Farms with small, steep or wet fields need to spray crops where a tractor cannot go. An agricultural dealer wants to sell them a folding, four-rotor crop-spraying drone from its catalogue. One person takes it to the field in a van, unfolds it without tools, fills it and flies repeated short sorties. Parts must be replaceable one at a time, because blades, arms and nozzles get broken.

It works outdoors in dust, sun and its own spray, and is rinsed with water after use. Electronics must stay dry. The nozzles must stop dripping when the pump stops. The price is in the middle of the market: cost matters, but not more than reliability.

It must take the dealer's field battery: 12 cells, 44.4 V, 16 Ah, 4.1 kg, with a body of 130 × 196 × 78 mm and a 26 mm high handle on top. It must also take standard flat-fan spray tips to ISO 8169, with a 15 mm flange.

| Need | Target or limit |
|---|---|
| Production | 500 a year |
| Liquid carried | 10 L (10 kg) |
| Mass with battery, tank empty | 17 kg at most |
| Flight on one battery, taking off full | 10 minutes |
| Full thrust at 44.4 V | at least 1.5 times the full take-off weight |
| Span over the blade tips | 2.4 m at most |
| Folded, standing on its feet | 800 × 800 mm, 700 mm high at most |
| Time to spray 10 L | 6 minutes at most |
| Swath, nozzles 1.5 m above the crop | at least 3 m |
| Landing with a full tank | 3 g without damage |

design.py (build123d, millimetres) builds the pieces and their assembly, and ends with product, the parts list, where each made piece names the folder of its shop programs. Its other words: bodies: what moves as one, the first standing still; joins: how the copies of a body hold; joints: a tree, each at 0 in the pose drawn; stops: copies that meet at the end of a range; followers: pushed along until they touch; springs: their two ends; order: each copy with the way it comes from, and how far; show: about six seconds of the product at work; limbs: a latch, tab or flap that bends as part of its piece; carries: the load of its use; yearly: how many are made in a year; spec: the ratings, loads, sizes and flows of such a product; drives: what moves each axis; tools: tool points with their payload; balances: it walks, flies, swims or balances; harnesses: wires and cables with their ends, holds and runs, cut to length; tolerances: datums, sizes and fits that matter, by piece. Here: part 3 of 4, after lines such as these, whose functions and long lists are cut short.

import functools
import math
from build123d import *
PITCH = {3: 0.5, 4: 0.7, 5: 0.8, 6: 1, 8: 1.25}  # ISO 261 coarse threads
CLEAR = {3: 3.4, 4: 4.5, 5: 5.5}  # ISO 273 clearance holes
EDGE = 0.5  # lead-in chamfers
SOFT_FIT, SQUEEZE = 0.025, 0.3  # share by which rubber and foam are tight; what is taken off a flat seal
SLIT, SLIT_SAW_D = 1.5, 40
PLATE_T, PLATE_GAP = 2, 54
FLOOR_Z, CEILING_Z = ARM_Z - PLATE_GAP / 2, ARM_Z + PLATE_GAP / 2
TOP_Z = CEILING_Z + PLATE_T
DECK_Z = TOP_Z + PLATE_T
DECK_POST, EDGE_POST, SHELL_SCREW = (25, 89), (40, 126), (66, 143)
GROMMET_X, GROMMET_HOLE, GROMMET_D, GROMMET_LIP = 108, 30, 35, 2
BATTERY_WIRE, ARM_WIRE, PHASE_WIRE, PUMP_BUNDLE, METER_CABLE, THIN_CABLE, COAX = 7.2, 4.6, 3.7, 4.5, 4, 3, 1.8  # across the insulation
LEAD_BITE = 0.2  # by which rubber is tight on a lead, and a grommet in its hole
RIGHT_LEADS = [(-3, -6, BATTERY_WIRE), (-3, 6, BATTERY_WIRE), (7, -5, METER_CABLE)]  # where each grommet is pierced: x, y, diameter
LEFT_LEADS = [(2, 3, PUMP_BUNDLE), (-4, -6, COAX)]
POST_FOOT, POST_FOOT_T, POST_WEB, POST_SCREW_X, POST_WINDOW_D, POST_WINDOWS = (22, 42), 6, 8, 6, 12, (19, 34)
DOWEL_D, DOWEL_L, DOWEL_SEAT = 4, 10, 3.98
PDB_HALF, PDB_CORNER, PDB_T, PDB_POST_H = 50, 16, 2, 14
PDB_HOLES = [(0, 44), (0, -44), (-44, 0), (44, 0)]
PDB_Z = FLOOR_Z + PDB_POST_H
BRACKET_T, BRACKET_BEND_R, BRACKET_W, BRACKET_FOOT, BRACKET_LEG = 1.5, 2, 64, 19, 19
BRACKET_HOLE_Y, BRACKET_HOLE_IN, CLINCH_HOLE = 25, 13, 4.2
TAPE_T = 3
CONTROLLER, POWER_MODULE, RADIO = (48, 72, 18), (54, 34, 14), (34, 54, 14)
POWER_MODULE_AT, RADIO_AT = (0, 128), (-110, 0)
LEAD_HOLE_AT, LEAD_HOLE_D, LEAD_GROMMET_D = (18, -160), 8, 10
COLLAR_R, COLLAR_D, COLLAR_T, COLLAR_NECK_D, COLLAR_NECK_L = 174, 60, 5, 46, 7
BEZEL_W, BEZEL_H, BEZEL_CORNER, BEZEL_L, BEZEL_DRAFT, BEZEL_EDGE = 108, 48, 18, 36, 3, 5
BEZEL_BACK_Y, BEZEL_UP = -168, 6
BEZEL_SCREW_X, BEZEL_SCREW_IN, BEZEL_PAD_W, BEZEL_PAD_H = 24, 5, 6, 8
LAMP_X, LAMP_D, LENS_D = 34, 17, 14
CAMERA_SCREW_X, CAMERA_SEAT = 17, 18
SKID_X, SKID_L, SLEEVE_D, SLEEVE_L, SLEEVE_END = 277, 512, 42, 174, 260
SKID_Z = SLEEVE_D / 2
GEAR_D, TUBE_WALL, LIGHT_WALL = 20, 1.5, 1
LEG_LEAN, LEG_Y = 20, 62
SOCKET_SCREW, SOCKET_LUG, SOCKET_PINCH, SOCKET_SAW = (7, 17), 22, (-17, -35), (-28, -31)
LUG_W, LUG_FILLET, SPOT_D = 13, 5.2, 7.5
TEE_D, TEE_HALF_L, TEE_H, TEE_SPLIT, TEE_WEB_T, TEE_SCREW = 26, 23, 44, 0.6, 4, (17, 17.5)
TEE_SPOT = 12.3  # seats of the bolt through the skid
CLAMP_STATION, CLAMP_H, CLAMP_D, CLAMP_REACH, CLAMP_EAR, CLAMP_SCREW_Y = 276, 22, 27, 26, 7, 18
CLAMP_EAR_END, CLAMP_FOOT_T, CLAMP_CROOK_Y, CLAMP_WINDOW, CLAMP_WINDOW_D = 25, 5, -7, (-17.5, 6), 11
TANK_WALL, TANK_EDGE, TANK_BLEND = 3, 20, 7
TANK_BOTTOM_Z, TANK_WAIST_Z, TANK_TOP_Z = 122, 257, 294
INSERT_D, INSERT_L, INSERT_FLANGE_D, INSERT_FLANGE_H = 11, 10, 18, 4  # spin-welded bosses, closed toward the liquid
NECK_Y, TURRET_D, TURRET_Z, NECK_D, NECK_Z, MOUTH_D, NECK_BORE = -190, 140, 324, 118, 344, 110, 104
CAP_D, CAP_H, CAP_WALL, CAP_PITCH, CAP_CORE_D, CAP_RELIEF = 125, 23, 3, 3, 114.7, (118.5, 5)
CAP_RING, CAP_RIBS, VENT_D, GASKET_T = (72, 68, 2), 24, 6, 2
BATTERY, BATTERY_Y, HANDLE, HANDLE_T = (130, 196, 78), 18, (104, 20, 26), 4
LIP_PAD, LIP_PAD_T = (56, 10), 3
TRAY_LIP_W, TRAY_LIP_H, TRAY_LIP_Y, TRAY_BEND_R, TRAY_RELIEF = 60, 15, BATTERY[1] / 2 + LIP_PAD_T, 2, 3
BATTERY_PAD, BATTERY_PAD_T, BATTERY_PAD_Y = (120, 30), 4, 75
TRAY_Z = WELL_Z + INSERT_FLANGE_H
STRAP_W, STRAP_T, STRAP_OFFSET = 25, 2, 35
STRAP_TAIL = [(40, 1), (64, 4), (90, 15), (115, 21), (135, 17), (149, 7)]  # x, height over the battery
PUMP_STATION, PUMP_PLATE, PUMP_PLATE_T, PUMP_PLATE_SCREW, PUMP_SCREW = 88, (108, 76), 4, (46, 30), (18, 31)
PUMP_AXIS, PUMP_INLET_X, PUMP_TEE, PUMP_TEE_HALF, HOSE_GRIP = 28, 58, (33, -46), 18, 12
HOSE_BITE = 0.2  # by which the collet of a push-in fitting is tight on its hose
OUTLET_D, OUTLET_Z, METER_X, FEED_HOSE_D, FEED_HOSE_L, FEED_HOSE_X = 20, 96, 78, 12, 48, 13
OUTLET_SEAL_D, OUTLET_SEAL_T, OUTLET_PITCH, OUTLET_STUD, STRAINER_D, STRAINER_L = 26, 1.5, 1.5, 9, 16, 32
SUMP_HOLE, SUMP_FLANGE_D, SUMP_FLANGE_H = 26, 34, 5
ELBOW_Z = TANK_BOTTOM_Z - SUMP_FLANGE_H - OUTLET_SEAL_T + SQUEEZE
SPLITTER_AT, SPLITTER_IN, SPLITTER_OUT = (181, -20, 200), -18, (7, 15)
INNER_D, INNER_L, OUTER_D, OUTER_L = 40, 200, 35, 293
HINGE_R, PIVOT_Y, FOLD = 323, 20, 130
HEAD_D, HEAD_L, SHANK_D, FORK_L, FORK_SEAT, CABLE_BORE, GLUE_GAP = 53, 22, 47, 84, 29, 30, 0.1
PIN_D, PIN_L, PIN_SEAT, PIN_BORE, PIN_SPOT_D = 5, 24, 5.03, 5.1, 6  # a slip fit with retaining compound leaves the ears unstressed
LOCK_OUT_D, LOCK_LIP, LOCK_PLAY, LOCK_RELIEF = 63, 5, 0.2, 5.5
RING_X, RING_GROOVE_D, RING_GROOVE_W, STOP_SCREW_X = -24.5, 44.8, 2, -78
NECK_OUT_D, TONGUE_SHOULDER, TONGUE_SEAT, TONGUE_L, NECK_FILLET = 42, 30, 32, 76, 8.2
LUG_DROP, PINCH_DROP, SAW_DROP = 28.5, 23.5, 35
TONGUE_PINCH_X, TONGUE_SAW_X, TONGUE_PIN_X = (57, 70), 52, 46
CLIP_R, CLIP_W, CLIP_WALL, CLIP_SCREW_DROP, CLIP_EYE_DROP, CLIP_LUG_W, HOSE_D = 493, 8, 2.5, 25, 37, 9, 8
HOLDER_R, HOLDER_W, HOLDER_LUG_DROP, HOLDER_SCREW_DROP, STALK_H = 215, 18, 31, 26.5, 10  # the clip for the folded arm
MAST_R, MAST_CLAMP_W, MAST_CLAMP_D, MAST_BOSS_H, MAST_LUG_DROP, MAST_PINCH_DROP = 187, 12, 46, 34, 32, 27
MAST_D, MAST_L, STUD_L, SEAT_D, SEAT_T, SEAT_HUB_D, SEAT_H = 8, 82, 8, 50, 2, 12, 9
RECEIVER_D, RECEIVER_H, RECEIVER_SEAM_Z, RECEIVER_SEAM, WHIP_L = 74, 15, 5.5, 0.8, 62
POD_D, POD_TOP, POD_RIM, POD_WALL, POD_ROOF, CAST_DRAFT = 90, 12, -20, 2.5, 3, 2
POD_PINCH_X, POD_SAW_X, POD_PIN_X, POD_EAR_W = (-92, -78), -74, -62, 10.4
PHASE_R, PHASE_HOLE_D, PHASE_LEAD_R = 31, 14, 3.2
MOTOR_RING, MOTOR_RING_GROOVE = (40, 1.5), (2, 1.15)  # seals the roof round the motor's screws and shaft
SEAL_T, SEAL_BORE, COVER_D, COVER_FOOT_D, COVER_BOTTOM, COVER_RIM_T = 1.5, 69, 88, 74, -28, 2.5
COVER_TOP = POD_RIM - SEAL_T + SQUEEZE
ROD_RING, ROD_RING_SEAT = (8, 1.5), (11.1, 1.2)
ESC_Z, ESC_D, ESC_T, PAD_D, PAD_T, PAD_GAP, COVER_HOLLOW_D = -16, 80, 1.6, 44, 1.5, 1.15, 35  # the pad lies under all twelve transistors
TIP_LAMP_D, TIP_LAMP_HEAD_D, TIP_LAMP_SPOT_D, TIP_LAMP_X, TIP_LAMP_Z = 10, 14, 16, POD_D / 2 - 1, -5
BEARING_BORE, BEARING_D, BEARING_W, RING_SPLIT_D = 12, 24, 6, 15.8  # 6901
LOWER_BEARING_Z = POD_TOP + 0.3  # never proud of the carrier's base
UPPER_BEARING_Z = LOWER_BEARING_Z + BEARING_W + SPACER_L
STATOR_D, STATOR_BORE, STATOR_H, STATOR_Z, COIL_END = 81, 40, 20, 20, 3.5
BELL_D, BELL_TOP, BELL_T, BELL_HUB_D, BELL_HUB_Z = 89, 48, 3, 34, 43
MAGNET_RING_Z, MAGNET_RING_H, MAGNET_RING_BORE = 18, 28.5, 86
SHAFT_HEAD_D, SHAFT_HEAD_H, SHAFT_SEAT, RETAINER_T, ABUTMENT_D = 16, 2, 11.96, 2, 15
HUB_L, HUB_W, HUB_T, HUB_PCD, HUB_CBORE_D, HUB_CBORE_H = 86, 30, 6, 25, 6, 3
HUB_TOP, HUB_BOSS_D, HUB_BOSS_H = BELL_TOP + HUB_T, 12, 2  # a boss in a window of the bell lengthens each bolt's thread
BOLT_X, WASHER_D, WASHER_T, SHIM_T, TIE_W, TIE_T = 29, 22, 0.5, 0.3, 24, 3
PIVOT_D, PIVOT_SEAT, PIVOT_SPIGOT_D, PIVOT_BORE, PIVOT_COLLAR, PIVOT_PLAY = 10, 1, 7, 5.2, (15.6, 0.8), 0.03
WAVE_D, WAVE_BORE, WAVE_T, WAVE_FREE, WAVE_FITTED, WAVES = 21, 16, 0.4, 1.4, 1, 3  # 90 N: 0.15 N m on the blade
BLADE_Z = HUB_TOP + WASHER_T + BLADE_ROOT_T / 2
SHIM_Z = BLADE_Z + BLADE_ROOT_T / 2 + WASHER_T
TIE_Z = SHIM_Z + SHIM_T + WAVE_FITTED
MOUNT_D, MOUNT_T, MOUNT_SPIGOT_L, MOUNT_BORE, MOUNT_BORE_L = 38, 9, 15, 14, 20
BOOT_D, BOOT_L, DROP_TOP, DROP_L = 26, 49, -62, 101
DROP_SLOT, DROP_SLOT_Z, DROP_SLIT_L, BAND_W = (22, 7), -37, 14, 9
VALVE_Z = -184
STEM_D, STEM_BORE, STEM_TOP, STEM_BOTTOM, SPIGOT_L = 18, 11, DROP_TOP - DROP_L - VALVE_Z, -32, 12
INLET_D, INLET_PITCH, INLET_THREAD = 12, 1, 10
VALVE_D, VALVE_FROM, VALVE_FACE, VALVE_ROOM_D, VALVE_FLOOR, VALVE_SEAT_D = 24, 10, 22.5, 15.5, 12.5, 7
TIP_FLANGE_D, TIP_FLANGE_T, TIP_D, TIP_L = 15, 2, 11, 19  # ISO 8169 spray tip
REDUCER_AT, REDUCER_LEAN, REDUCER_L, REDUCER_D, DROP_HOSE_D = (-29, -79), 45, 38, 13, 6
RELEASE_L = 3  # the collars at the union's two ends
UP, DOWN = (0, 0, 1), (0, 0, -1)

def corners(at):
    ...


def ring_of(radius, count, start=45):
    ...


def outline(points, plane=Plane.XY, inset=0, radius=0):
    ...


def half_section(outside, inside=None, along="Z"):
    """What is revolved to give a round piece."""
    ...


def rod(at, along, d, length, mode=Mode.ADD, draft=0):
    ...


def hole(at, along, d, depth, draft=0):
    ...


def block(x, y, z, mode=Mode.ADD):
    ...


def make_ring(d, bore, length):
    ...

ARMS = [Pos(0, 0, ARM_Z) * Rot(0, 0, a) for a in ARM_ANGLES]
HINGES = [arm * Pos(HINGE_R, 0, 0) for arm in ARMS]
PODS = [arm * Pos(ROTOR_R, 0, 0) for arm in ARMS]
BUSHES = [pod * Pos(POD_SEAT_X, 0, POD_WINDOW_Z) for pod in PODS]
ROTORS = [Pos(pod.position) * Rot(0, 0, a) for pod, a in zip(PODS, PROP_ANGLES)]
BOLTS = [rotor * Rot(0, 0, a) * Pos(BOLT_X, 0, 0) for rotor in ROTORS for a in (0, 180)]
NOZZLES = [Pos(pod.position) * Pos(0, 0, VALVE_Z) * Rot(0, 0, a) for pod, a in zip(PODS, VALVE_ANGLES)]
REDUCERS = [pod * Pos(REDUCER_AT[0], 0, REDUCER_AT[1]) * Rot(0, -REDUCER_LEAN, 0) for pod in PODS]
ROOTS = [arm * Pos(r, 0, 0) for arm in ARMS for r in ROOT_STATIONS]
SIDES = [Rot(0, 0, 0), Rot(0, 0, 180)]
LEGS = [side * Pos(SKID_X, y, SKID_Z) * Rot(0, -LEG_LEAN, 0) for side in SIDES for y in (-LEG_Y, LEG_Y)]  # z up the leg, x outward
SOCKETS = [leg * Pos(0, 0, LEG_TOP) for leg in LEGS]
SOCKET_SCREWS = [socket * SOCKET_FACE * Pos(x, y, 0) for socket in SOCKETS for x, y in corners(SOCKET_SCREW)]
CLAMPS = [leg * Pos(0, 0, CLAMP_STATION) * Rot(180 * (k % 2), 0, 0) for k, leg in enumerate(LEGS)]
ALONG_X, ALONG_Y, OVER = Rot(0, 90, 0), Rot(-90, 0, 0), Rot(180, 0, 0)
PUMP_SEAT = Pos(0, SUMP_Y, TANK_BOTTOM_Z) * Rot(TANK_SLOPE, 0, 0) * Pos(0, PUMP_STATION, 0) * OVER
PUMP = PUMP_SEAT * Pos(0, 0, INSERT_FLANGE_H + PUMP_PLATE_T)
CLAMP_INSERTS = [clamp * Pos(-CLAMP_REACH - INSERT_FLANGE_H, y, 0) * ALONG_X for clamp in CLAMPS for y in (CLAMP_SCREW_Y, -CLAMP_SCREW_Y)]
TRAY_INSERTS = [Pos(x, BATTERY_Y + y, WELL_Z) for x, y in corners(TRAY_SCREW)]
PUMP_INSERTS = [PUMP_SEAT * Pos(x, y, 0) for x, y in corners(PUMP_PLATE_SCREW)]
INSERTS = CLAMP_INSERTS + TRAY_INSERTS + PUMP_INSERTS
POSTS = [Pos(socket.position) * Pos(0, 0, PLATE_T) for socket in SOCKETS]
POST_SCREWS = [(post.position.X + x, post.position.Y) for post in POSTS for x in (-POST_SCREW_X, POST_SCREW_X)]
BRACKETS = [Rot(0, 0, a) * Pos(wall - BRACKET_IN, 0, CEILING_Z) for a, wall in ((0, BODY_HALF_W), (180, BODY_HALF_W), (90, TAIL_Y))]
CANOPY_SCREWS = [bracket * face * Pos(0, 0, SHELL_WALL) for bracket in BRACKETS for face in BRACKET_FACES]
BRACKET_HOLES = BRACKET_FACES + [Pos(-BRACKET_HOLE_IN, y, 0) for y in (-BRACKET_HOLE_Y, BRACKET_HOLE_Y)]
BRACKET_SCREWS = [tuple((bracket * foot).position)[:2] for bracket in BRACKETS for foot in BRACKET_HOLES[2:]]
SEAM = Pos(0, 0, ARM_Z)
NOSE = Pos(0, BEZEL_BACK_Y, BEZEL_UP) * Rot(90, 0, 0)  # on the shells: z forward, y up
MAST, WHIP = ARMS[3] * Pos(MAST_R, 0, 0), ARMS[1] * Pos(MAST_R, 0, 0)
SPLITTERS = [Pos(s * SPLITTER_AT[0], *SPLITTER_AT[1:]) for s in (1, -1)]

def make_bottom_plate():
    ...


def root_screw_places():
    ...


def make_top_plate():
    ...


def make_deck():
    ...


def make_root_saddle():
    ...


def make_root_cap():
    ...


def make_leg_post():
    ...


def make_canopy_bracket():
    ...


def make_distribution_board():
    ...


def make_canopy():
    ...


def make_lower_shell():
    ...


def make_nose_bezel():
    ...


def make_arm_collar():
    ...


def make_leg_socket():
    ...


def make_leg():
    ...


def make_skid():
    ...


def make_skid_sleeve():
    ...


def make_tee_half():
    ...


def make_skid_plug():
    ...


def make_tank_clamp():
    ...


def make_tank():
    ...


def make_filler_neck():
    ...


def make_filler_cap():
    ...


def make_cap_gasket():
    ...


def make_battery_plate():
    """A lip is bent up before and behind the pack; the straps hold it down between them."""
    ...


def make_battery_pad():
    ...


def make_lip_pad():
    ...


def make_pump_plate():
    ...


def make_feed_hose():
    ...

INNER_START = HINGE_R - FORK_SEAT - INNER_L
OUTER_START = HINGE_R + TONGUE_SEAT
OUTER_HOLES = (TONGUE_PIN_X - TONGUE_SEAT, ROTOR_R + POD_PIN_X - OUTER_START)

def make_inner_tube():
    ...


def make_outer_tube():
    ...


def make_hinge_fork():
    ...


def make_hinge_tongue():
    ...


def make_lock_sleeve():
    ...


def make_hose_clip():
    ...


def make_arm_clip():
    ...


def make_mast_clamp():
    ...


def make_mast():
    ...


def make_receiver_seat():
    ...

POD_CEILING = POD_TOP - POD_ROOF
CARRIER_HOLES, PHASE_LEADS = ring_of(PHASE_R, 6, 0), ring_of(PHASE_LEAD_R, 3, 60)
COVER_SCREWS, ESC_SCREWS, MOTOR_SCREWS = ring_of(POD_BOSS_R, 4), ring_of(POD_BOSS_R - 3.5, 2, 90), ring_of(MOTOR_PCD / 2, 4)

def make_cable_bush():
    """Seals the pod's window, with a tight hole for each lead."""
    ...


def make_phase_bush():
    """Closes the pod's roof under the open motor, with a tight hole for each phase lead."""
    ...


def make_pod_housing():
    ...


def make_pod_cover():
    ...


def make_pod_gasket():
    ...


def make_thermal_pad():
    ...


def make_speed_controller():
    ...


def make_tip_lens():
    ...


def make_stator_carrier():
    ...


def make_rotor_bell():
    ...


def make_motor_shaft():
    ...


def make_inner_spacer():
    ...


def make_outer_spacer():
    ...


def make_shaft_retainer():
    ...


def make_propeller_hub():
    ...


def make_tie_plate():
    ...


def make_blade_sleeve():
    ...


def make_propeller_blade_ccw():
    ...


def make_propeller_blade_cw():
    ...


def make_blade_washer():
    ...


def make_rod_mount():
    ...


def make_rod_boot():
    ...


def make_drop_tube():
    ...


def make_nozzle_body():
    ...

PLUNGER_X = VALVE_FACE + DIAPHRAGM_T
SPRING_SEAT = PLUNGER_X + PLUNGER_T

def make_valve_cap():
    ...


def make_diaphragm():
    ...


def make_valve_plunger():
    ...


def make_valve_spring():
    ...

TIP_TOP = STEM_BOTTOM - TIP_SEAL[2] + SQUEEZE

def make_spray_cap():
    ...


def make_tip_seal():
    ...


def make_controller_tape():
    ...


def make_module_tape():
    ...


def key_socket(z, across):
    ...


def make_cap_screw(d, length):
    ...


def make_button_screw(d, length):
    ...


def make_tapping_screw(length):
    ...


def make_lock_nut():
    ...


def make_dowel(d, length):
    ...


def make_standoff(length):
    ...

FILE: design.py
def make_clinch_nut():
    with BuildPart() as part:  # M3
        revolve(half_section([(CLINCH_HOLE, -0.9), (CLINCH_HOLE, 0), (6.3, 0), (6.3, 1.5)], [(3, -0.9), (3, 1.5)]), Axis.Z)
    return part.part


def make_wave_washer():
    """At its free height."""
    rims = [Edge.make_spline([Vector(x, y, (WAVE_FREE - WAVE_T) * (1 - math.cos(k * math.pi / 3)) / 2) for k, (x, y) in enumerate(ring_of(d / 2, 6 * WAVES, 0))],
                             periodic=True) for d in (WAVE_D, WAVE_BORE)]
    with BuildPart() as part:
        add(Solid.extrude(Face.make_surface_from_curves(*rims), (0, 0, WAVE_T)))
    return part.part


def make_lock_ring():
    with BuildPart() as part:
        Torus((RING_GROOVE_D + SHANK_D + LOCK_PLAY) / 4, 0.75)
    return part.part


def make_o_ring(bore, cord):
    with BuildPart() as part:
        Torus((bore + cord) / 2, cord / 2)
    return part.part


def make_grommet(seat, d, leads):
    """A closed grommet, pierced for each of its leads."""
    with BuildPart() as part:
        revolve(half_section([(d - 2, -GROMMET_LIP), (d, 0), (seat + LEAD_BITE, 0), (seat + LEAD_BITE, PLATE_T), (d, PLATE_T),
                              (d - 2, PLATE_T + GROMMET_LIP)]), Axis.Z)
        for x, y, lead in leads:
            hole((x, y, -GROMMET_LIP), UP, lead - LEAD_BITE, PLATE_T + 2 * GROMMET_LIP)
    return part.part


def make_stator():
    """36 wound teeth on a laminated yoke, and the three leads as far as the underside of the pod's roof."""
    with BuildPart() as part:
        with BuildSketch():
            Circle(28)
            with PolarLocations(33, 36):
                Rectangle(13, 2.6)
            with PolarLocations(STATOR_D / 2 - 0.8, 36):
                Rectangle(1.4, 5.4)
            Circle(STATOR_BORE / 2, mode=Mode.SUBTRACT)
        extrude(amount=STATOR_H)
        with BuildSketch(Plane.XY.offset(-COIL_END)):
            with PolarLocations(33.5, 36):
                Rectangle(9.5, 4.6)
        extrude(amount=STATOR_H + 2 * COIL_END)
        for x, y in PHASE_LEADS:
            rod((PHASE_R + x, y, -1), DOWN, PHASE_WIRE, STATOR_Z - 1 - POD_CEILING)
    return part.part


def make_magnet_ring():
    with BuildPart() as part:
        add(make_ring(BELL_D, MAGNET_RING_BORE, MAGNET_RING_H))
        with BuildSketch(Plane.XY.offset(STATOR_Z - MAGNET_RING_Z)):
            with PolarLocations(MAGNET_RING_BORE / 2 - 0.8, 40):
                Rectangle(2.4, 5.2)
        extrude(amount=STATOR_H)
    return part.part


def make_case(size, corner=3):
    with BuildPart() as part:
        extrude(outline(corners((size[0] / 2, size[1] / 2)), radius=corner), size[2])
        chamfer(part.edges().group_by(Axis.Z)[-1], 1)
    return part.part


def make_battery():
    length, width, height = HANDLE
    with BuildPart() as part:
        with BuildSketch(Plane.XZ):
            with Locations((0, BATTERY[2])):
                RectangleRounded(length, 2 * height, 3 * HANDLE_T)
                RectangleRounded(length - 2 * HANDLE_T, 2 * (height - HANDLE_T), 2 * HANDLE_T, mode=Mode.SUBTRACT)
        extrude(amount=width / 2, both=True)
        add(make_case(BATTERY, 8))
    return part.part


def make_camera():
    with BuildPart() as part:
        with BuildSketch():
            SlotOverall(2 * LAMP_X + 22, 24)
        extrude(amount=2)
        block((-10, 10), (-10, 10), (-6, 7))
        rod((0, 0, 0), UP, LENS_D - 0.4, BEZEL_L - CAMERA_SEAT + 1)
        hole((0, 0, BEZEL_L - CAMERA_SEAT + 1), DOWN, LENS_D - 3, 1.5, 45)
        for s in (1, -1):
            hole((s * CAMERA_SCREW_X, 0, 0), UP, 3.2, 2)
    return part.part


def make_head_lamp():
    height = BEZEL_L - CAMERA_SEAT - 2
    with BuildPart() as part:
        revolve(half_section([(9, 0), (LAMP_D - 0.4, height - 4), (LAMP_D - 0.4, height)]), Axis.Z)
        hole((0, 0, height), DOWN, 6, 2, 30)
    return part.part


def make_receiver():
    with BuildPart() as part:
        rod((0, 0, 0), UP, RECEIVER_D, RECEIVER_H)
        fillet(part.edges().group_by(Axis.Z)[-1], 8)
        fillet(part.edges().group_by(Axis.Z)[0], 5)
        add(Pos(0, 0, RECEIVER_SEAM_Z) * make_ring(RECEIVER_D + 2, RECEIVER_D - 2 * RECEIVER_SEAM, RECEIVER_SEAM), mode=Mode.SUBTRACT)
    return part.part


def make_whip_antenna():
    with BuildPart() as part:
        revolve(half_section([(5, -STUD_L), (6, 0.5 - STUD_L), (6, 0), (10, 0), (10, 10), (7.5, 13), (5.5, WHIP_L - 1), (4, WHIP_L)]), Axis.Z)
    return part.part


def make_strap():
    """Round the battery and its plate, with its loose end arching out to one side."""
    with BuildPart() as part:
        with BuildSketch(Plane.XZ):
            with BuildLine():
                upper = Spline(*[(x, z + STRAP_T / 2 - 0.1) for x, z in STRAP_TAIL])
                lower = Spline(*[(x, z - STRAP_T / 2 + 0.1) for x, z in STRAP_TAIL])
                Line(upper @ 0, lower @ 0)
                Line(upper @ 1, lower @ 1)
            make_face()
            with Locations((0, -(BATTERY[2] + BATTERY_PAD_T + PLATE_T) / 2)):
                RectangleRounded(BATTERY[0] + 2 * STRAP_T, BATTERY[2] + BATTERY_PAD_T + PLATE_T + 2 * STRAP_T, STRAP_T)
                Rectangle(BATTERY[0], BATTERY[2] + BATTERY_PAD_T + PLATE_T, mode=Mode.SUBTRACT)
        extrude(amount=STRAP_W / 2, both=True)
    return part.part


def make_vent():
    with BuildPart() as part:
        revolve(half_section([(VENT_D - 1, -2), (VENT_D + 1.2, 0), (VENT_D + 0.2, 0), (VENT_D + 0.2, CAP_WALL), (VENT_D + 3, CAP_WALL), (VENT_D + 2, CAP_WALL + 1)],
                             [(1.5, -2), (1.5, CAP_WALL + 1)]), Axis.Z)
    return part.part


INSERT_OUTSIDE = [(7.5, 2 - INSERT_L), (7.5, INSERT_FLANGE_H - 1), (10, INSERT_FLANGE_H - 1), (10, INSERT_FLANGE_H)]


def make_tank_boss():
    with BuildPart() as part:
        revolve(half_section([(INSERT_D - 1, -INSERT_L), (INSERT_D, 1 - INSERT_L), (INSERT_D, 0), (INSERT_FLANGE_D, 0),
                              (INSERT_FLANGE_D - 2, INSERT_FLANGE_H - 0.3)]), Axis.Z)
        revolve(half_section(INSERT_OUTSIDE), Axis.Z, mode=Mode.SUBTRACT)
    return part.part


def make_tank_insert():
    with BuildPart() as part:
        revolve(half_section(INSERT_OUTSIDE), Axis.Z)
        hole((0, 0, INSERT_FLANGE_H), DOWN, 5, 11)
    return part.part


def make_sump_boss():
    with BuildPart() as part:
        revolve(half_section([(SUMP_FLANGE_D - 4, -SUMP_FLANGE_H), (SUMP_FLANGE_D, 0), (SUMP_HOLE, 0), (SUMP_HOLE, TANK_WALL - EDGE),
                              (SUMP_HOLE - 2 * EDGE, TANK_WALL)], [(OUTLET_D, -SUMP_FLANGE_H), (OUTLET_D, TANK_WALL)]), Axis.Z)
    return part.part


def make_outlet_elbow():
    """Unscrewed from below, it drains the tank and brings the strainer out with it."""
    drop = OUTLET_Z - ELBOW_Z
    with BuildPart() as part:
        rod((0, 0, 0), UP, OUTLET_D, OUTLET_STUD)
        rod((0, 0, 0), DOWN, OUTLET_SEAL_D + 0.5, 2)
        extrude(key_socket(0, 19), -8)
        rod((0, 0, 0), DOWN, 17, 8 - drop)
        fillet(part.edges().group_by(Axis.Z)[0], 5)
        rod((0, 0, drop), (1, 0, 0), 15, 10)
        rod((9, 0, drop), (1, 0, 0), 20, 15)
        rod((24, 0, drop), (1, 0, 0), 21, 3)
        hole((FEED_HOSE_X, 0, drop), (1, 0, 0), FEED_HOSE_D - HOSE_BITE, 20)
        hole((0, 0, drop), (1, 0, 0), 8, 20)
        hole((0, 0, drop - 4.5), UP, 9, 50)
    return part.part


def make_strainer():
    with BuildPart() as part:
        rod((0, 0, 0), UP, STRAINER_D, STRAINER_L)
        hole((0, 0, 0), UP, STRAINER_D - 3, STRAINER_L - 2)
        with Locations((0, 0, STRAINER_L / 2 - 1)), PolarLocations(STRAINER_D / 2, 12):
            Box(6, 1.5, STRAINER_L - 6, mode=Mode.SUBTRACT)
    return part.part


def make_flow_meter():
    with BuildPart() as part:
        revolve(half_section([(22, -11), (33, -7), (33, 10), (28, 14), (16, 15), (14, 21)]), Axis.Z)
        rod((-29, 0, 0), (1, 0, 0), FEED_HOSE_D - 3, 29)
        for x in (-24, -19):  # barbs
            rod((x, 0, 0), (-1, 0, 0), FEED_HOSE_D - 2.2, 4, draft=5)
        rod((0, 0, 0), (1, 0, 0), 12, 27)
        hole((-29, 0, 0), (1, 0, 0), 6, 58)
    return part.part


def make_pump():
    with BuildPart() as part:
        extrude(outline(corners((PUMP_SCREW[0] + 7, PUMP_SCREW[1] + 6)), radius=4), 3)
        block((-22, 22), (-16, 16), (0, 14))
        rod((-22, 0, PUMP_AXIS), (1, 0, 0), 46, 44)
        with BuildSketch(Plane.YZ.offset(22)):
            with Locations((0, PUMP_AXIS)):
                RectangleRounded(48, 48, 12)
        extrude(amount=22)
        rod((PUMP_INLET_X, 0, PUMP_AXIS), (-1, 0, 0), 14, 14)
        rod((PUMP_TEE[0], 0, PUMP_AXIS), (0, -1, 0), 14, 7 - PUMP_TEE[1])  # outlet, with its tee
        for s in (1, -1):
            rod((*PUMP_TEE, PUMP_AXIS), (s, 0, 0), 13, PUMP_TEE_HALF)
            hole((*PUMP_TEE, PUMP_AXIS), (s, 0, 0), 5, PUMP_TEE_HALF)
            hole((PUMP_TEE[0] + s * PUMP_TEE_HALF, PUMP_TEE[1], PUMP_AXIS), (-s, 0, 0), HOSE_D - HOSE_BITE, HOSE_GRIP)
        for x, y in corners(PUMP_SCREW):
            hole((x, y, 0), UP, CLEAR[4], 3)
        hole((-22, 0, PUMP_AXIS), (1, 0, 0), 8.05, 30)
    return part.part


def make_pump_rotor():
    with BuildPart() as part:
        revolve(half_section([(38, -46), (44, -43), (44, -22.5), (8, -22.5), (8, 8)], along="X"), Axis.X)
        for y, z in ring_of(12, 6):
            hole((-46, y, z), (1, 0, 0), 7, 3)
    return part.part


def make_splitter():
    with BuildPart() as part:
        rod((0, 0, 0), DOWN, 14, -SPLITTER_IN)
        with BuildSketch(Plane.XY.offset(-3)):
            SlotCenterToCenter(14, 15, rotation=90)
        extrude(amount=14)
        y, top = SPLITTER_OUT
        for s in (1, -1):
            rod((0, s * y, 0), UP, 13, top)
            hole((0, s * y, 0), UP, 5, top)
        hole((0, -y, 2), (0, 1, 0), 4, 2 * y)
        hole((0, 0, 2), DOWN, 5, 20)
        hole((0, 0, SPLITTER_IN), UP, HOSE_D - HOSE_BITE, HOSE_GRIP)
    return part.part


def make_pressure_hose(side):
    """From the pump's tee to the splitter on the right (1) or the left (-1)."""
    start = (PUMP * Pos(PUMP_TEE[0] + side * PUMP_TEE_HALF, PUMP_TEE[1], PUMP_AXIS)).position
    end, out, up = (SPLITTERS[side < 0] * Pos(0, 0, SPLITTER_IN)).position, Vector(side, 0, 0), Vector(UP)
    with BuildPart() as part:
        with BuildLine() as path:
            Line(start - out * HOSE_GRIP, start + out)
            Bezier(start + out, start + out * 0.7 * abs(end.X - start.X), end - up * 55, end - up)  # wide of the pump's turning bell
            Line(end - up, end + up * HOSE_GRIP)
        with BuildSketch(Plane(start - out * HOSE_GRIP, z_dir=out)):
            Circle(HOSE_D / 2)
            Circle(HOSE_D / 2 - TUBE_WALL, mode=Mode.SUBTRACT)
        sweep(path=path.line)
    return part.part


def make_reducer():
    top = REDUCER_L - RELEASE_L
    with BuildPart() as part:
        revolve(half_section([(REDUCER_D - 1, RELEASE_L), (REDUCER_D - 1, 15), (REDUCER_D - 4, 17), (REDUCER_D - 4, 21), (REDUCER_D + 1, 23),
                              (REDUCER_D + 1, top - 1), (REDUCER_D - 1, top)],
                             [(DROP_HOSE_D - HOSE_BITE, RELEASE_L), (DROP_HOSE_D - HOSE_BITE, 14), (4, 14), (4, top)]), Axis.Z)
    return part.part


def make_release_collar(d, hose):
    return make_ring(d, hose + 0.2, RELEASE_L)


def make_inlet_fitting():
    with BuildPart() as part:
        revolve(half_section([(INLET_D - 1.2, -8), (INLET_D, -7.4), (INLET_D, 0), (15, 0), (15, 6)],
                             [(4, -8), (4, -5), (DROP_HOSE_D - HOSE_BITE, -5), (DROP_HOSE_D - HOSE_BITE, 6)]), Axis.Z)
    return part.part


def make_nozzle_clamp():
    with BuildPart() as part:
        rod((0, 0, 0), UP, GEAR_D + 1.2, BAND_W)
        block((-GEAR_D / 2 - 6.5, 0), (-4.5, 4.5), (1, BAND_W - 1))
        rod((-GEAR_D / 2 - 3.5, 4.5, BAND_W / 2), (0, 1, 0), 6.5, 3)
        block((-GEAR_D, -GEAR_D / 2), (6.3, 8), (BAND_W / 2 - 0.5, BAND_W / 2 + 0.5), Mode.SUBTRACT)
        hole((0, 0, 0), UP, GEAR_D, BAND_W)
    return part.part


def make_spray_tip():
    with BuildPart() as part:
        revolve(half_section([(TIP_D - 3, -TIP_L), (TIP_D, 2 - TIP_L), (TIP_D, -TIP_FLANGE_T), (TIP_FLANGE_D, -TIP_FLANGE_T), (TIP_FLANGE_D, 0)],
                             [(1, -TIP_L), (1, 3 - TIP_L), (6, 6 - TIP_L), (6, 0)]), Axis.Z)
        block((-TIP_D, TIP_D), (-0.6, 0.6), (-TIP_L, 1.5 - TIP_L), Mode.SUBTRACT)
    return part.part


def make_drop_hose():
    lean = math.radians(REDUCER_LEAN)
    way = Vector(math.sin(lean), 0, -math.cos(lean))
    mouth = Vector(REDUCER_AT[0], 0, REDUCER_AT[1])
    with BuildPart() as part:
        with BuildLine() as path:
            FilletPolyline(mouth - way * 14, mouth - way * (mouth.X / way.X), (0, 0, VALVE_Z + STEM_TOP + SPIGOT_L - 5), radius=20)
        with BuildSketch(Plane(mouth - way * 14, z_dir=way)):
            Circle(DROP_HOSE_D / 2)
            Circle(DROP_HOSE_D / 2 - 1, mode=Mode.SUBTRACT)
        sweep(path=path.line)
    return part.part


def placed(piece, places, local=Location()):
    return [place * local * piece for place in places]


def at_height(points, z):
    return [Pos(x, y, z) for x, y in points]


def each(places, locals_):
    return [place * local for place in places for local in locals_]


def pinch(x, z):
    return Pos(x, LUG_W / 2, z) * ALONG_Y


UNDER_Z = FLOOR_Z - PLATE_T
BATTERY_Z = TRAY_Z + PLATE_T + BATTERY_PAD_T
LIP_FACES = [Pos(0, BATTERY_Y, TRAY_Z + TRAY_LIP_H - LIP_PAD[1] / 2) * side * Pos(0, TRAY_LIP_Y, 0) * Rot(90, 0, 0) for side in SIDES]
LID = Pos(0, NECK_Y, NECK_Z + GASKET_T - SQUEEZE)
SKID_ENDS = [side * Pos(SKID_X, 0, SKID_Z) * Rot(s * 90, 0, 0) for side in SIDES for s in (1, -1)]
SCREWS = {  # name: standard, places (z points out of the head)
    "Saddle screw": ("ISO7380 M4x10", each(at_height(root_screw_places(), UNDER_Z), [OVER])),
    "Root screw": ("ISO4762 M4x40", at_height(root_screw_places(), TOP_Z)),
    "Standoff screw": ("ISO7380 M3x8", each(at_height(corners(DECK_POST) + corners(EDGE_POST), UNDER_Z), [OVER]) + at_height(corners(EDGE_POST), TOP_Z)),
    "Deck screw": ("ISO4762 M3x10", at_height(corners(DECK_POST), DECK_Z)),
    "Post screw": ("ISO7380 M3x8", each(at_height(PDB_HOLES, UNDER_Z), [OVER]) + at_height(PDB_HOLES, PDB_Z + PDB_T)),
    "Bracket screw": ("ISO7380 M3x6", at_height(BRACKET_SCREWS, TOP_Z)),
    "Canopy screw": ("ISO7380 M3x6", CANOPY_SCREWS),
    "Shell screw": ("TAPPING 2.9x9.5", each(at_height(corners(SHELL_SCREW), UNDER_Z), [OVER])),
    "Bezel screw": ("TAPPING 2.9x16", [Pos(s * BEZEL_SCREW_X, BEZEL_BACK_Y - BEZEL_SCREW_IN, FLOOR_Z) * OVER for s in (1, -1)]),
    "Camera screw": ("TAPPING 2.9x9.5", [SEAM * NOSE * Pos(s * CAMERA_SCREW_X, 0, CAMERA_SEAT - 2) * OVER for s in (1, -1)]),
    "Socket screw": ("ISO7380 M4x16", each(SOCKET_SCREWS, [Pos(0, 0, PLATE_T + POST_FOOT_T)])),
    "Leg post screw": ("ISO7380 M4x10", at_height(POST_SCREWS, TOP_Z)),
    "Leg screw": ("ISO4762 M4x12", each(SOCKETS, [pinch(*SOCKET_PINCH)])),
    "Tee screw": ("ISO4762 M3x14", each(LEGS, [Pos(TEE_WEB_T, s * TEE_SCREW[0], TEE_SCREW[1]) * ALONG_X for s in (1, -1)])),
    "Skid screw": ("ISO4762 M3x30", each(LEGS, [Pos(TEE_SPOT, 0, 0) * ALONG_X])),
    "Tank screw": ("ISO4762 M5x40", each(CLAMPS, [Pos(CLAMP_EAR, CLAMP_SCREW_Y, 0) * ALONG_X])),

    "Tank foot screw": ("ISO4762 M5x12", each(CLAMP_INSERTS[1::2], [Pos(0, 0, INSERT_FLANGE_H + CLAMP_FOOT_T)])),
    "Tray screw": ("ISO7380 M5x10", each(TRAY_INSERTS, [Pos(0, 0, INSERT_FLANGE_H + PLATE_T)])),
    "Pump plate screw": ("ISO7380 M5x10", each(PUMP_INSERTS, [Pos(0, 0, INSERT_FLANGE_H + PUMP_PLATE_T)])),
    "Pump screw": ("ISO4762 M4x8", each([PUMP], at_height(corners(PUMP_SCREW), 3))),
    "Stop screw": ("ISO7380 M3x5", each(HINGES, [turn * Pos(STOP_SCREW_X, 0, SHANK_D / 2) for turn in (Location(), OVER)])),
    "Tongue screw": ("ISO4762 M4x12", each(HINGES, [pinch(x, -PINCH_DROP) for x in TONGUE_PINCH_X])),
    "Pod screw": ("ISO4762 M4x12", each(PODS, [pinch(x, -PINCH_DROP) for x in POD_PINCH_X])),
    "Clocking screw": ("ISO7380 M3x5", each(ARMS, [Pos(OUTER_START + x, NECK_OUT_D / 2, 0) * ALONG_Y for x in OUTER_HOLES])),
    "Clip screw": ("ISO4762 M3x14", each(ARMS, [Pos(CLIP_R, CLIP_LUG_W / 2, -CLIP_SCREW_DROP) * ALONG_Y])),
    "Arm clip screw": ("ISO4762 M3x14", each(ARMS, [Pos(HOLDER_R, CLIP_LUG_W / 2, -HOLDER_SCREW_DROP) * ALONG_Y])),
    "Mast screw": ("ISO4762 M4x12", each([MAST, WHIP], [pinch(0, -MAST_PINCH_DROP)])),
    "Motor screw": ("ISO7380 M4x10", each(PODS, each(at_height(MOTOR_SCREWS, POD_CEILING), [OVER]))),
    "Shaft screw": ("ISO7380 M5x10", each(ROTORS, [Pos(0, 0, LOWER_BEARING_Z - RETAINER_T) * OVER])),
    "Board screw": ("ISO7380 M3x8", each(PODS, each(at_height(ESC_SCREWS, ESC_Z), [OVER]))),
    "Cover screw": ("ISO4762 M3x10", each(PODS, each(at_height(COVER_SCREWS, COVER_TOP - COVER_RIM_T), [OVER]))),
    "Hub screw": ("ISO4762 M3x8", each(ROTORS, at_height(ring_of(HUB_PCD / 2, 4), HUB_TOP - HUB_CBORE_H))),
    "Blade bolt": ("ISO7380 M5x20", each(BOLTS, [Pos(0, 0, TIE_Z + TIE_T)])),
}


def screws(name):
    standard, places = SCREWS[name]
    kind, size = standard.split()
    d, length = (float(v) for v in size.lstrip("M").split("x"))
    if kind == "TAPPING":
        return placed(make_tapping_screw(length), places)
    return placed((make_cap_screw if kind == "ISO4762" else make_button_screw)(d, length), places)


if __name__ == "__main__":
    bearing_seats = [Pos(0, 0, UPPER_BEARING_Z), Pos(0, 0, LOWER_BEARING_Z)]
    assembly = Compound(children=[
        Pos(0, 0, UNDER_Z) * make_bottom_plate(),  # Bottom plate-1
        Pos(0, 0, CEILING_Z) * make_top_plate(),  # Top plate-1
        Pos(0, 0, TOP_Z) * make_deck(),  # Deck-1
        *placed(make_root_saddle(), ROOTS),  # Root saddle
        *placed(make_root_cap(), ROOTS, OVER),  # Root cap
        *placed(make_dowel(DOWEL_D, DOWEL_L), each(ROOTS[::2], [Location(), OVER]), Pos(0, 0, -PLATE_GAP / 2)),  # Root dowel
        *placed(make_standoff(PLATE_GAP), at_height(corners(DECK_POST) + corners(EDGE_POST), FLOOR_Z)),  # Standoff
        *placed(make_standoff(PDB_POST_H), at_height(PDB_HOLES, FLOOR_Z)),  # Board post
        *placed(make_leg_post(), POSTS),  # Leg post
        Pos(GROMMET_X, 0, UNDER_Z) * make_grommet(GROMMET_HOLE, GROMMET_D, RIGHT_LEADS),  # Grommet-1
        Pos(-GROMMET_X, 0, UNDER_Z) * make_grommet(GROMMET_HOLE, GROMMET_D, LEFT_LEADS),  # Pump grommet-1
        Pos(*LEAD_HOLE_AT, FLOOR_Z) * make_grommet(LEAD_HOLE_D, LEAD_GROMMET_D, [(0, 0, THIN_CABLE)]),  # Receiver grommet-1
        Pos(0, 0, PDB_Z) * make_distribution_board(),  # Distribution board-1
        *placed(make_canopy_bracket(), BRACKETS),  # Canopy bracket
        *placed(make_clinch_nut(), each(BRACKETS, BRACKET_HOLES), Pos(0, 0, -BRACKET_T) * OVER),  # Clinch nut
        SEAM * make_canopy(),  # Canopy-1
        SEAM * make_lower_shell(),  # Lower shell-1
        SEAM * NOSE * make_nose_bezel(),  # Nose bezel-1
        SEAM * NOSE * Pos(0, 0, CAMERA_SEAT - 2) * make_camera(),  # Camera-1
        *placed(make_head_lamp(), [SEAM * NOSE * Pos(x, 0, CAMERA_SEAT) for x in (LAMP_X, -LAMP_X)]),  # Head lamp
        Pos(0, 0, DECK_Z) * make_controller_tape(),  # Controller tape-1
        Pos(0, 0, DECK_Z + TAPE_T) * make_case(CONTROLLER),  # Flight controller-1
        *placed(make_module_tape(), [Pos(*POWER_MODULE_AT, TOP_Z), Pos(*RADIO_AT, TOP_Z) * Rot(0, 0, 90)]),  # Module tape
        Pos(*POWER_MODULE_AT, TOP_Z + TAPE_T) * make_case(POWER_MODULE),  # Power module-1
        Pos(*RADIO_AT, TOP_Z + TAPE_T) * make_case(RADIO),  # Radio-1
        *placed(make_mast_clamp(), [MAST, WHIP]),  # Mast clamp
        MAST * Pos(0, 0, MAST_BOSS_H) * make_mast(),  # Mast-1
        MAST * Pos(0, 0, MAST_BOSS_H + MAST_L) * make_receiver_seat(),  # Receiver seat-1
        MAST * Pos(0, 0, MAST_BOSS_H + MAST_L + SEAT_H) * make_receiver(),  # Satellite receiver-1
        WHIP * Pos(0, 0, MAST_BOSS_H) * make_whip_antenna(),  # Whip antenna-1
        *placed(make_leg_socket(), SOCKETS),  # Leg socket
        *placed(make_leg(), LEGS, Pos(0, 0, GEAR_D / 2)),  # Leg
        *placed(make_tee_half(), each(LEGS, SIDES)),  # Tee half
        *placed(make_lock_nut(), SCREWS["Tee screw"][1], Pos(0, 0, -2 * TEE_WEB_T) * OVER),  # Tee nut
        *placed(make_lock_nut(), SCREWS["Skid screw"][1], Pos(0, 0, -2 * TEE_SPOT) * OVER),  # Skid nut
        *placed(make_skid(), SKID_ENDS[::2], Pos(0, 0, -SKID_L / 2) * Rot(0, 0, LEG_LEAN)),  # Skid
        *placed(make_skid_sleeve(), SKID_ENDS, Pos(0, 0, SLEEVE_END - SLEEVE_L)),  # Skid sleeve
        *placed(make_skid_plug(), SKID_ENDS, Pos(0, 0, SKID_L / 2)),  # Skid plug
        *placed(make_tank_clamp(), CLAMPS),  # Tank clamp
        Location() * make_tank(),  # Tank-1
        Pos(0, NECK_Y) * make_filler_neck(),  # Filler neck-1
        *placed(make_tank_boss(), INSERTS),  # Tank boss
        *placed(make_tank_insert(), INSERTS),  # Tank insert
        LID * Pos(0, 0, -GASKET_T) * make_cap_gasket(),  # Cap gasket-1
        LID * make_filler_cap(),  # Filler cap-1
        LID * make_vent(),  # Vent-1
        Pos(0, BATTERY_Y, TRAY_Z) * make_battery_plate(),  # Battery plate-1
        *placed(make_battery_pad(), [Pos(0, BATTERY_Y + s * BATTERY_PAD_Y, TRAY_Z + PLATE_T) for s in (1, -1)]),  # Battery pad
        *placed(make_lip_pad(), LIP_FACES),  # Lip pad
        Pos(0, BATTERY_Y, BATTERY_Z) * make_battery(),  # Battery-1
        *placed(make_strap(), [Pos(0, BATTERY_Y, BATTERY_Z + BATTERY[2]) * side * Pos(0, -STRAP_OFFSET, 0) for side in SIDES]),  # Battery strap
        Pos(0, 0, TANK_BOTTOM_Z) * make_sump_boss(),  # Sump boss-1
        Pos(0, 0, ELBOW_Z) * make_outlet_elbow(),  # Outlet elbow-1
        Pos(0, 0, ELBOW_Z) * make_ring(OUTLET_SEAL_D, OUTLET_D, OUTLET_SEAL_T),  # Outlet seal-1
        Pos(0, 0, ELBOW_Z + OUTLET_STUD) * make_strainer(),  # Strainer-1
        Pos(FEED_HOSE_X, 0, OUTLET_Z) * ALONG_X * make_feed_hose(),  # Feed hose-1
        Pos(METER_X, 0, OUTLET_Z) * make_flow_meter(),  # Flow meter-1
        PUMP_SEAT * Pos(0, 0, INSERT_FLANGE_H) * make_pump_plate(),  # Pump plate-1
        PUMP * make_pump(),  # Pump-1
        PUMP * Pos(0, 0, PUMP_AXIS) * make_pump_rotor(),  # Pump rotor-1
        Location() * make_pressure_hose(1),  # Right pressure hose-1
        Location() * make_pressure_hose(-1),  # Left pressure hose-1
        *placed(make_splitter(), SPLITTERS),  # Hose splitter
        *placed(make_inner_tube(), ARMS, Pos(INNER_START, 0, 0)),  # Inner tube
        *placed(make_arm_collar(), ARMS, Pos(COLLAR_R, 0, 0) * ALONG_X),  # Arm collar
        *placed(make_arm_clip(), ARMS, Pos(HOLDER_R, 0, 0)),  # Arm clip
        *placed(make_lock_nut(), SCREWS["Arm clip screw"][1], Pos(0, 0, -CLIP_LUG_W) * OVER),  # Arm clip nut
        *placed(make_hinge_fork(), HINGES),  # Hinge fork
        *placed(make_hinge_tongue(), HINGES),  # Hinge tongue
        *placed(make_dowel(PIN_D, PIN_L), HINGES, Pos(0, PIVOT_Y, -PIN_L / 2)),  # Hinge pin
        *placed(make_lock_sleeve(), HINGES),  # Lock sleeve
        *placed(make_lock_ring(), HINGES, Pos(RING_X, 0, 0) * ALONG_X),  # Lock O-ring
        *placed(make_outer_tube(), ARMS, Pos(OUTER_START, 0, 0)),  # Outer tube
        *placed(make_hose_clip(), ARMS, Pos(CLIP_R, 0, 0)),  # Hose clip
        *placed(make_lock_nut(), SCREWS["Clip screw"][1], Pos(0, 0, -CLIP_LUG_W) * OVER),  # Clip nut
        *placed(make_pod_housing(), PODS),  # Pod housing
        *placed(make_cable_bush(), BUSHES, ALONG_X),  # Cable bush
        *placed(make_phase_bush(), PODS, Pos(PHASE_R, 0, POD_CEILING)),  # Phase bush
        *placed(make_tip_lens(), PODS, Pos(TIP_LAMP_X, 0, TIP_LAMP_Z) * ALONG_X),  # Tip lens
        *placed(make_speed_controller(), PODS, Pos(0, 0, ESC_Z)),  # Speed controller
        *placed(make_thermal_pad(), PODS, Pos(0, 0, ESC_Z - PAD_T)),  # Thermal pad
        *placed(make_pod_gasket(), PODS, Pos(0, 0, COVER_TOP)),  # Pod gasket
        *placed(make_pod_cover(), PODS),  # Pod cover
        *placed(make_o_ring(*MOTOR_RING), PODS, Pos(0, 0, POD_TOP + MOTOR_RING_GROOVE[1] / 2)),  # Motor O-ring
        *placed(make_stator_carrier(), PODS),  # Stator carrier
        *placed(make_stator(), PODS, Pos(0, 0, STATOR_Z)),  # Stator
        *placed(make_ring(BEARING_D, RING_SPLIT_D, BEARING_W), each(PODS, bearing_seats)),  # Bearing outer ring
        *placed(make_ring(RING_SPLIT_D, BEARING_BORE, BEARING_W), each(PODS, bearing_seats)),  # Bearing inner ring
        *placed(make_outer_spacer(), PODS, Pos(0, 0, LOWER_BEARING_Z + BEARING_W)),  # Outer spacer
        *placed(make_inner_spacer(), ROTORS, Pos(0, 0, LOWER_BEARING_Z + BEARING_W)),  # Inner spacer
        *placed(make_motor_shaft(), ROTORS),  # Motor shaft
        *placed(make_shaft_retainer(), ROTORS, Pos(0, 0, LOWER_BEARING_Z - RETAINER_T)),  # Shaft retainer
        *placed(make_rotor_bell(), ROTORS),  # Rotor bell
        *placed(make_magnet_ring(), ROTORS, Pos(0, 0, MAGNET_RING_Z)),  # Magnet ring
        *placed(make_propeller_hub(), ROTORS, Pos(0, 0, BELL_TOP)),  # Propeller hub
        *placed(make_tie_plate(), ROTORS, Pos(0, 0, TIE_Z)),  # Tie plate
        *placed(make_blade_sleeve(), BOLTS),  # Blade sleeve
        *placed(make_blade_washer(), each(BOLTS, [Pos(0, 0, HUB_TOP), Pos(0, 0, SHIM_Z - WASHER_T)])),  # Blade washer
        *placed(make_ring(WASHER_D, PIVOT_D + 0.1, SHIM_T), BOLTS, Pos(0, 0, SHIM_Z)),  # Blade shim
        *placed(make_wave_washer(), BOLTS, Pos(0, 0, SHIM_Z + SHIM_T)),  # Wave washer
        *placed(make_propeller_blade_ccw(), BOLTS[0:2] + BOLTS[4:6], Pos(0, 0, BLADE_Z)),  # Propeller blade CCW
        *placed(make_propeller_blade_cw(), BOLTS[2:4] + BOLTS[6:8], Pos(0, 0, BLADE_Z)),  # Propeller blade CW
        *placed(make_o_ring(*ROD_RING), PODS, Pos(0, 0, COVER_BOTTOM + ROD_RING_SEAT[1] / 2)),  # Rod O-ring
        *placed(make_rod_mount(), PODS, Pos(0, 0, COVER_BOTTOM)),  # Rod mount
        *placed(make_rod_boot(), PODS, Pos(0, 0, COVER_BOTTOM - MOUNT_T - BOOT_L)),  # Rod boot
        *placed(make_drop_tube(), PODS, Pos(0, 0, DROP_TOP)),  # Drop tube
        *placed(make_nozzle_clamp(), PODS, Pos(0, 0, DROP_TOP - DROP_L + EDGE)),  # Nozzle clamp
        *placed(make_nozzle_body(), NOZZLES),  # Nozzle body
        *placed(make_inlet_fitting(), NOZZLES, Pos(0, 0, STEM_TOP + SPIGOT_L)),  # Inlet fitting
        *placed(make_diaphragm(), NOZZLES, Pos(VALVE_FACE, 0, 0) * ALONG_X),  # Diaphragm
        *placed(make_valve_plunger(), NOZZLES, Pos(PLUNGER_X, 0, 0) * ALONG_X),  # Valve plunger
        *placed(make_valve_spring(), NOZZLES, Pos(SPRING_SEAT, 0, 0) * ALONG_X),  # Valve spring
        *placed(make_valve_cap(), NOZZLES, ALONG_X),  # Valve cap
        *placed(make_tip_seal(), NOZZLES, Pos(0, 0, TIP_TOP)),  # Tip seal
        *placed(make_spray_tip(), NOZZLES, Pos(0, 0, TIP_TOP)),  # Spray tip
        *placed(make_spray_cap(), NOZZLES),  # Spray cap
        *placed(make_drop_hose(), PODS),  # Drop hose
        *placed(make_reducer(), REDUCERS),  # Hose union
        *placed(make_release_collar(REDUCER_D, DROP_HOSE_D), REDUCERS),  # Release collar
        *placed(make_release_collar(REDUCER_D + 1, HOSE_D), REDUCERS, Pos(0, 0, REDUCER_L - RELEASE_L)),  # Upper release collar
        *screws("Saddle screw"),  # Saddle screw
        *screws("Root screw"),  # Root screw
        *screws("Standoff screw"),  # Standoff screw
        *screws("Deck screw"),  # Deck screw
        *screws("Post screw"),  # Post screw
        *screws("Bracket screw"),  # Bracket screw
        *screws("Canopy screw"),  # Canopy screw
        *screws("Shell screw"),  # Shell screw
        *screws("Bezel screw"),  # Bezel screw
        *screws("Camera screw"),  # Camera screw
        *screws("Socket screw"),  # Socket screw
        *screws("Leg post screw"),  # Leg post screw
        *screws("Leg screw"),  # Leg screw
        *screws("Tee screw"),  # Tee screw
        *screws("Skid screw"),  # Skid screw
        *screws("Tank screw"),  # Tank screw
        *screws("Tank foot screw"),  # Tank foot screw
        *screws("Tray screw"),  # Tray screw
        *screws("Pump plate screw"),  # Pump plate screw
        *screws("Pump screw"),  # Pump screw
        *screws("Stop screw"),  # Stop screw
        *screws("Tongue screw"),  # Tongue screw
        *screws("Pod screw"),  # Pod screw
        *screws("Clocking screw"),  # Clocking screw
        *screws("Clip screw"),  # Clip screw
        *screws("Arm clip screw"),  # Arm clip screw
        *screws("Mast screw"),  # Mast screw
        *screws("Motor screw"),  # Motor screw
        *screws("Shaft screw"),  # Shaft screw
        *screws("Board screw"),  # Board screw
        *screws("Cover screw"),  # Cover screw
        *screws("Hub screw"),  # Hub screw
        *screws("Blade bolt"),  # Blade bolt
    ])


# ================================================================ the product
def made(material, finish, *names, **more):
    return {name: {"folder": name.lower().replace(" ", "_"), "material": material, "finish": finish, **more} for name in names}


def bought(what, finish, grams, **more):
    return {"bought": what, "finish": finish, "grams": grams, **more}


def thread(male, d, start, end, pitch=None):
    return {"male": male, "d": d, "pitch": pitch or PITCH[d], "from": list(start), "to": list(end)}


def axial(male, d, start, end, pitch=None):
    return thread(male, d, (0, 0, start), (0, 0, end), pitch)


def upright(d, points, start, end):
    return [thread(False, d, (x, y, start), (x, y, end)) for x, y in points]


def pinch_thread(x, z):
    return thread(False, 4, (x, -SLIT / 2, z), (x, -LUG_W / 2, z))


def clocking_thread(x):
    return thread(False, 3, (x, NECK_OUT_D / 2, 0), (x, OUTER_D / 2, 0))


ANODISED, CARBON, BLACK, RED, GREEN = "#1e1e21 anodised", "#2b2b2e anodised", "black plastic", "#e0261c plastic", "#12915a plastic"
WHITE, RUBBER = "#ecebe8 plastic", "black rubber"
MOTOR_KIT = "frameless outrunner motor 8120, wound stator of 36 teeth and ring of 40 magnets, 100 rpm/V, 44.4 V 900 W, 3 kW peak"
PUMP_UNIT = "diaphragm pump with brushless motor 44.4 V 45 W, 5 L/min, 3.5 bar, with controller and outlet tee"
TANK_BOSS = "spin-weld boss with a blind stainless M5 insert moulded in"
TANK_OUTLET = "tank outlet elbow M20 x 1.5, push-in for 12 hose, with a 50 mesh strainer"
PIECES = {
    **made("aluminium 7075-T6", CARBON, "Bottom plate", "Top plate", "Deck", "Pump plate"),
    **made("aluminium 6061-T6", CARBON, "Inner tube", "Outer tube", "Leg", "Skid", "Drop tube"),
    **made("aluminium 6061-T6", ANODISED, "Root saddle", "Root cap", "Leg socket", "Leg post", "Tank clamp", "Mast clamp", "Receiver seat",
           "Stator carrier", "Rod mount", "Outer spacer", "Lock sleeve"),
    **made("aluminium 7075-T6", ANODISED, "Hinge fork", "Hinge tongue", "Rotor bell", "Propeller hub", "Tie plate", "Mast"),
    **made("aluminium 5052-H32", ANODISED, "Canopy bracket", "Battery plate"),
    **made("aluminium A380", "black paint", "Pod housing", "Pod cover"),
    **made("stainless steel 303", "stainless steel", "Motor shaft", "Inner spacer", "Shaft retainer", "Blade sleeve"),
    **made("stainless steel 304", "stainless steel", "Valve spring"),
    **made("ASA", RED, "Canopy", "Lower shell"),
    **made("PC", BLACK, "Nose bezel"),
    **made("PC", "clear", "Tip lens"),
    **made("PA6-GF30", BLACK, "Tee half", "Arm clip"),
    **made("PA6-GF30", "#303034 plastic", "Propeller blade CCW", "Propeller blade CW"),
    **made("PA6", BLACK, "Hose clip"),
    **made("TPE", RUBBER, "Skid plug"),
    **made("PP", WHITE, "Filler cap"),
    **made("HDPE", WHITE, "Tank", "Filler neck"),
    **made("acetal (POM)", BLACK, "Nozzle body", "Valve cap", "Valve plunger"),
    **made("acetal (POM)", GREEN, "Spray cap"),
    **made("PTFE", "dark grey plastic", "Blade washer"),
    **made("rubber EPDM", RUBBER, "Arm collar", "Cap gasket", "Pod gasket", "Rod boot", "Cable bush", "Phase bush", "Tip seal"),
    **made("rubber FKM", RUBBER, "Diaphragm"),
    **made("silicone", "grey rubber", "Thermal pad"),  # gap pad filled with ceramic, 3 W/m K
    **made("TPU", "clear", "Feed hose"),
    **made("foam", "#38383b rubber", "Skid sleeve", "Controller tape", "Module tape", "Battery pad", "Lip pad"),
    **made("FR4", BLACK, "Distribution board"),
    **made("FR4", "green plastic", "Speed controller"),
    **{name: {"bought": standard, "finish": "blackened steel", "material": "stainless steel 304"} for name, (standard, _) in SCREWS.items()},
    **{name: {"bought": "ISO10511 M3", "finish": "blackened steel", "material": "stainless steel 304"} for name in ("Tee nut", "Skid nut", "Clip nut", "Arm clip nut")},
    "Root dowel": {"bought": f"ISO2338 {DOWEL_D}x{DOWEL_L}", "material": "stainless steel 316"},
    "Hinge pin": {"bought": f"ISO2338 {PIN_D}x{PIN_L}", "material": "stainless steel 316"},
    "Lock O-ring": {"bought": "ORING 44.5x1.5", "material": "rubber NBR"},
    "Rod O-ring": {"bought": "ORING {}x{}".format(*ROD_RING), "material": "rubber EPDM"},
    "Motor O-ring": {"bought": "ORING {}x{}".format(*MOTOR_RING), "material": "rubber EPDM"},
    "Clinch nut": {"bought": "CLINCH M3"},
    "Bearing outer ring": {"bought": "BEARING 6901"},  # with two rubber seals
    "Bearing inner ring": {"bought": "BEARING 6901"},
    "Standoff": bought(f"hexagon spacer M3 x {PLATE_GAP}, aluminium", ANODISED, 3, threads=[axial(False, 3, 0, PLATE_GAP)]),
    "Board post": bought(f"hexagon spacer M3 x {PDB_POST_H}, nylon", BLACK, 0.3, material="PA6", threads=[axial(False, 3, 0, PDB_POST_H)]),
    "Blade shim": bought(f"shim washer {PIVOT_D} x {WASHER_D} x {SHIM_T}, stainless", "stainless steel", 0.7, material="stainless steel 304"),
    "Wave washer": bought(f"wave spring washer {WAVE_BORE} x {WAVE_D} x {WAVE_T}, {WAVE_FREE} high, 90 N at {WAVE_FITTED}, stainless", "stainless steel", 0.5,
                          material="stainless spring steel 301", flexible=True),
    "Grommet": bought("closed rubber grommet for a 30 hole, pierced for three leads", RUBBER, 5, material="rubber EPDM"),
    "Pump grommet": bought("closed rubber grommet for a 30 hole, pierced for two leads", RUBBER, 6, material="rubber EPDM"),
    "Receiver grommet": bought("rubber grommet for a 3 cable in an 8 hole", RUBBER, 0.6, material="rubber EPDM"),
    "Stator": bought(MOTOR_KIT, "copper", 400),
    "Magnet ring": bought(MOTOR_KIT, "black paint", 150),
    "Battery": bought("lithium polymer battery 12S 44.4 V 16 Ah 20C, with protection board, thermistor, fuse, anti-spark socket and handle", "#d4d4d6 plastic", 4100),
    "Battery strap": bought("hook-and-loop strap, 25 wide", "black fabric", 12, material="fabric"),
    "Flight controller": bought("flight controller with three inertial units and two barometers, 5 V 2.5 W", ANODISED, 87),
    "Power module": bought("power module 12S to 5 V 3 A, fused, with voltage sensing", ANODISED, 41),
    "Radio": bought("radio receiver and video link 2.4 GHz, 5 V 2 W", BLACK, 25),
    "Satellite receiver": bought("GNSS receiver with compass, CAN, 5 V 0.5 W", "#3a1420 plastic", 45),
    "Whip antenna": bought("whip antenna 2.4 GHz with M6 stud and coax lead", BLACK, 9, threads=[axial(True, 6, 0, -STUD_L)]),
    "Camera": bought("FPV camera with two LED lamps, 5 V 2 W", BLACK, 24),
    "Head lamp": bought("FPV camera with two LED lamps, 5 V 2 W", "#e9ecdc plastic", 3),
    "Pump": bought(PUMP_UNIT, BLACK, 320),
    "Pump rotor": bought(PUMP_UNIT, ANODISED, 80),
    "Flow meter": bought("turbine flow meter 0.2 to 6 L/min, 5 V", BLACK, 35),
    "Sump boss": bought("spin-weld tank boss, female M20 x 1.5", WHITE, 3, material="HDPE",
                        threads=[axial(False, OUTLET_D, -SUMP_FLANGE_H, TANK_WALL, OUTLET_PITCH)]),
    "Outlet elbow": bought(TANK_OUTLET, BLACK, 14, material="PP", threads=[axial(True, OUTLET_D, 0, OUTLET_STUD, OUTLET_PITCH)]),
    "Strainer": bought(TANK_OUTLET, WHITE, 3, material="PP"),
    "Outlet seal": bought(f"flat seal {OUTLET_SEAL_D} x {OUTLET_D} x {OUTLET_SEAL_T}", RUBBER, 0.4, material="rubber EPDM"),
    "Vent": bought("press-in breather 6", "white rubber", 0.2, material="silicone"),
    "Tank boss": bought(TANK_BOSS, WHITE, 1.2, material="HDPE"),
    "Tank insert": bought(TANK_BOSS, "stainless steel", 2.8, threads=[axial(False, 5, INSERT_FLANGE_H, INSERT_FLANGE_H - 10)]),
    "Hose splitter": bought("push-in Y fitting for 8 hose", "#1b2160 plastic", 10, material="acetal (POM)"),
    "Hose union": bought("push-in union 8 to 6 hose", BLACK, 6, material="acetal (POM)"),
    "Release collar": bought("push-in union 8 to 6 hose", "#2436a8 plastic", 0.4, material="acetal (POM)"),
    "Upper release collar": bought("push-in union 8 to 6 hose", "#1b2160 plastic", 0.4, material="acetal (POM)"),
    "Inlet fitting": bought("push-in stud fitting M12 x 1 for 6 hose, thread coated with sealant", BLACK, 2, material="acetal (POM)",
                            threads=[axial(True, INLET_D, 0, -8, INLET_PITCH)]),
    "Right pressure hose": bought("PU hose 8 x 5", "clear", 9, material="TPU"),
    "Left pressure hose": bought("PU hose 8 x 5", "clear", 11, material="TPU"),
    "Drop hose": bought("PU hose 6 x 4", "clear", 2, material="TPU"),
    "Nozzle clamp": bought("mini hose clamp 19 to 21, band 9, stainless, black", "blackened steel", 7, material="stainless steel 304"),
    "Spray tip": bought("flat-fan spray tip 110-015", GREEN, 2, material="acetal (POM)"),
}
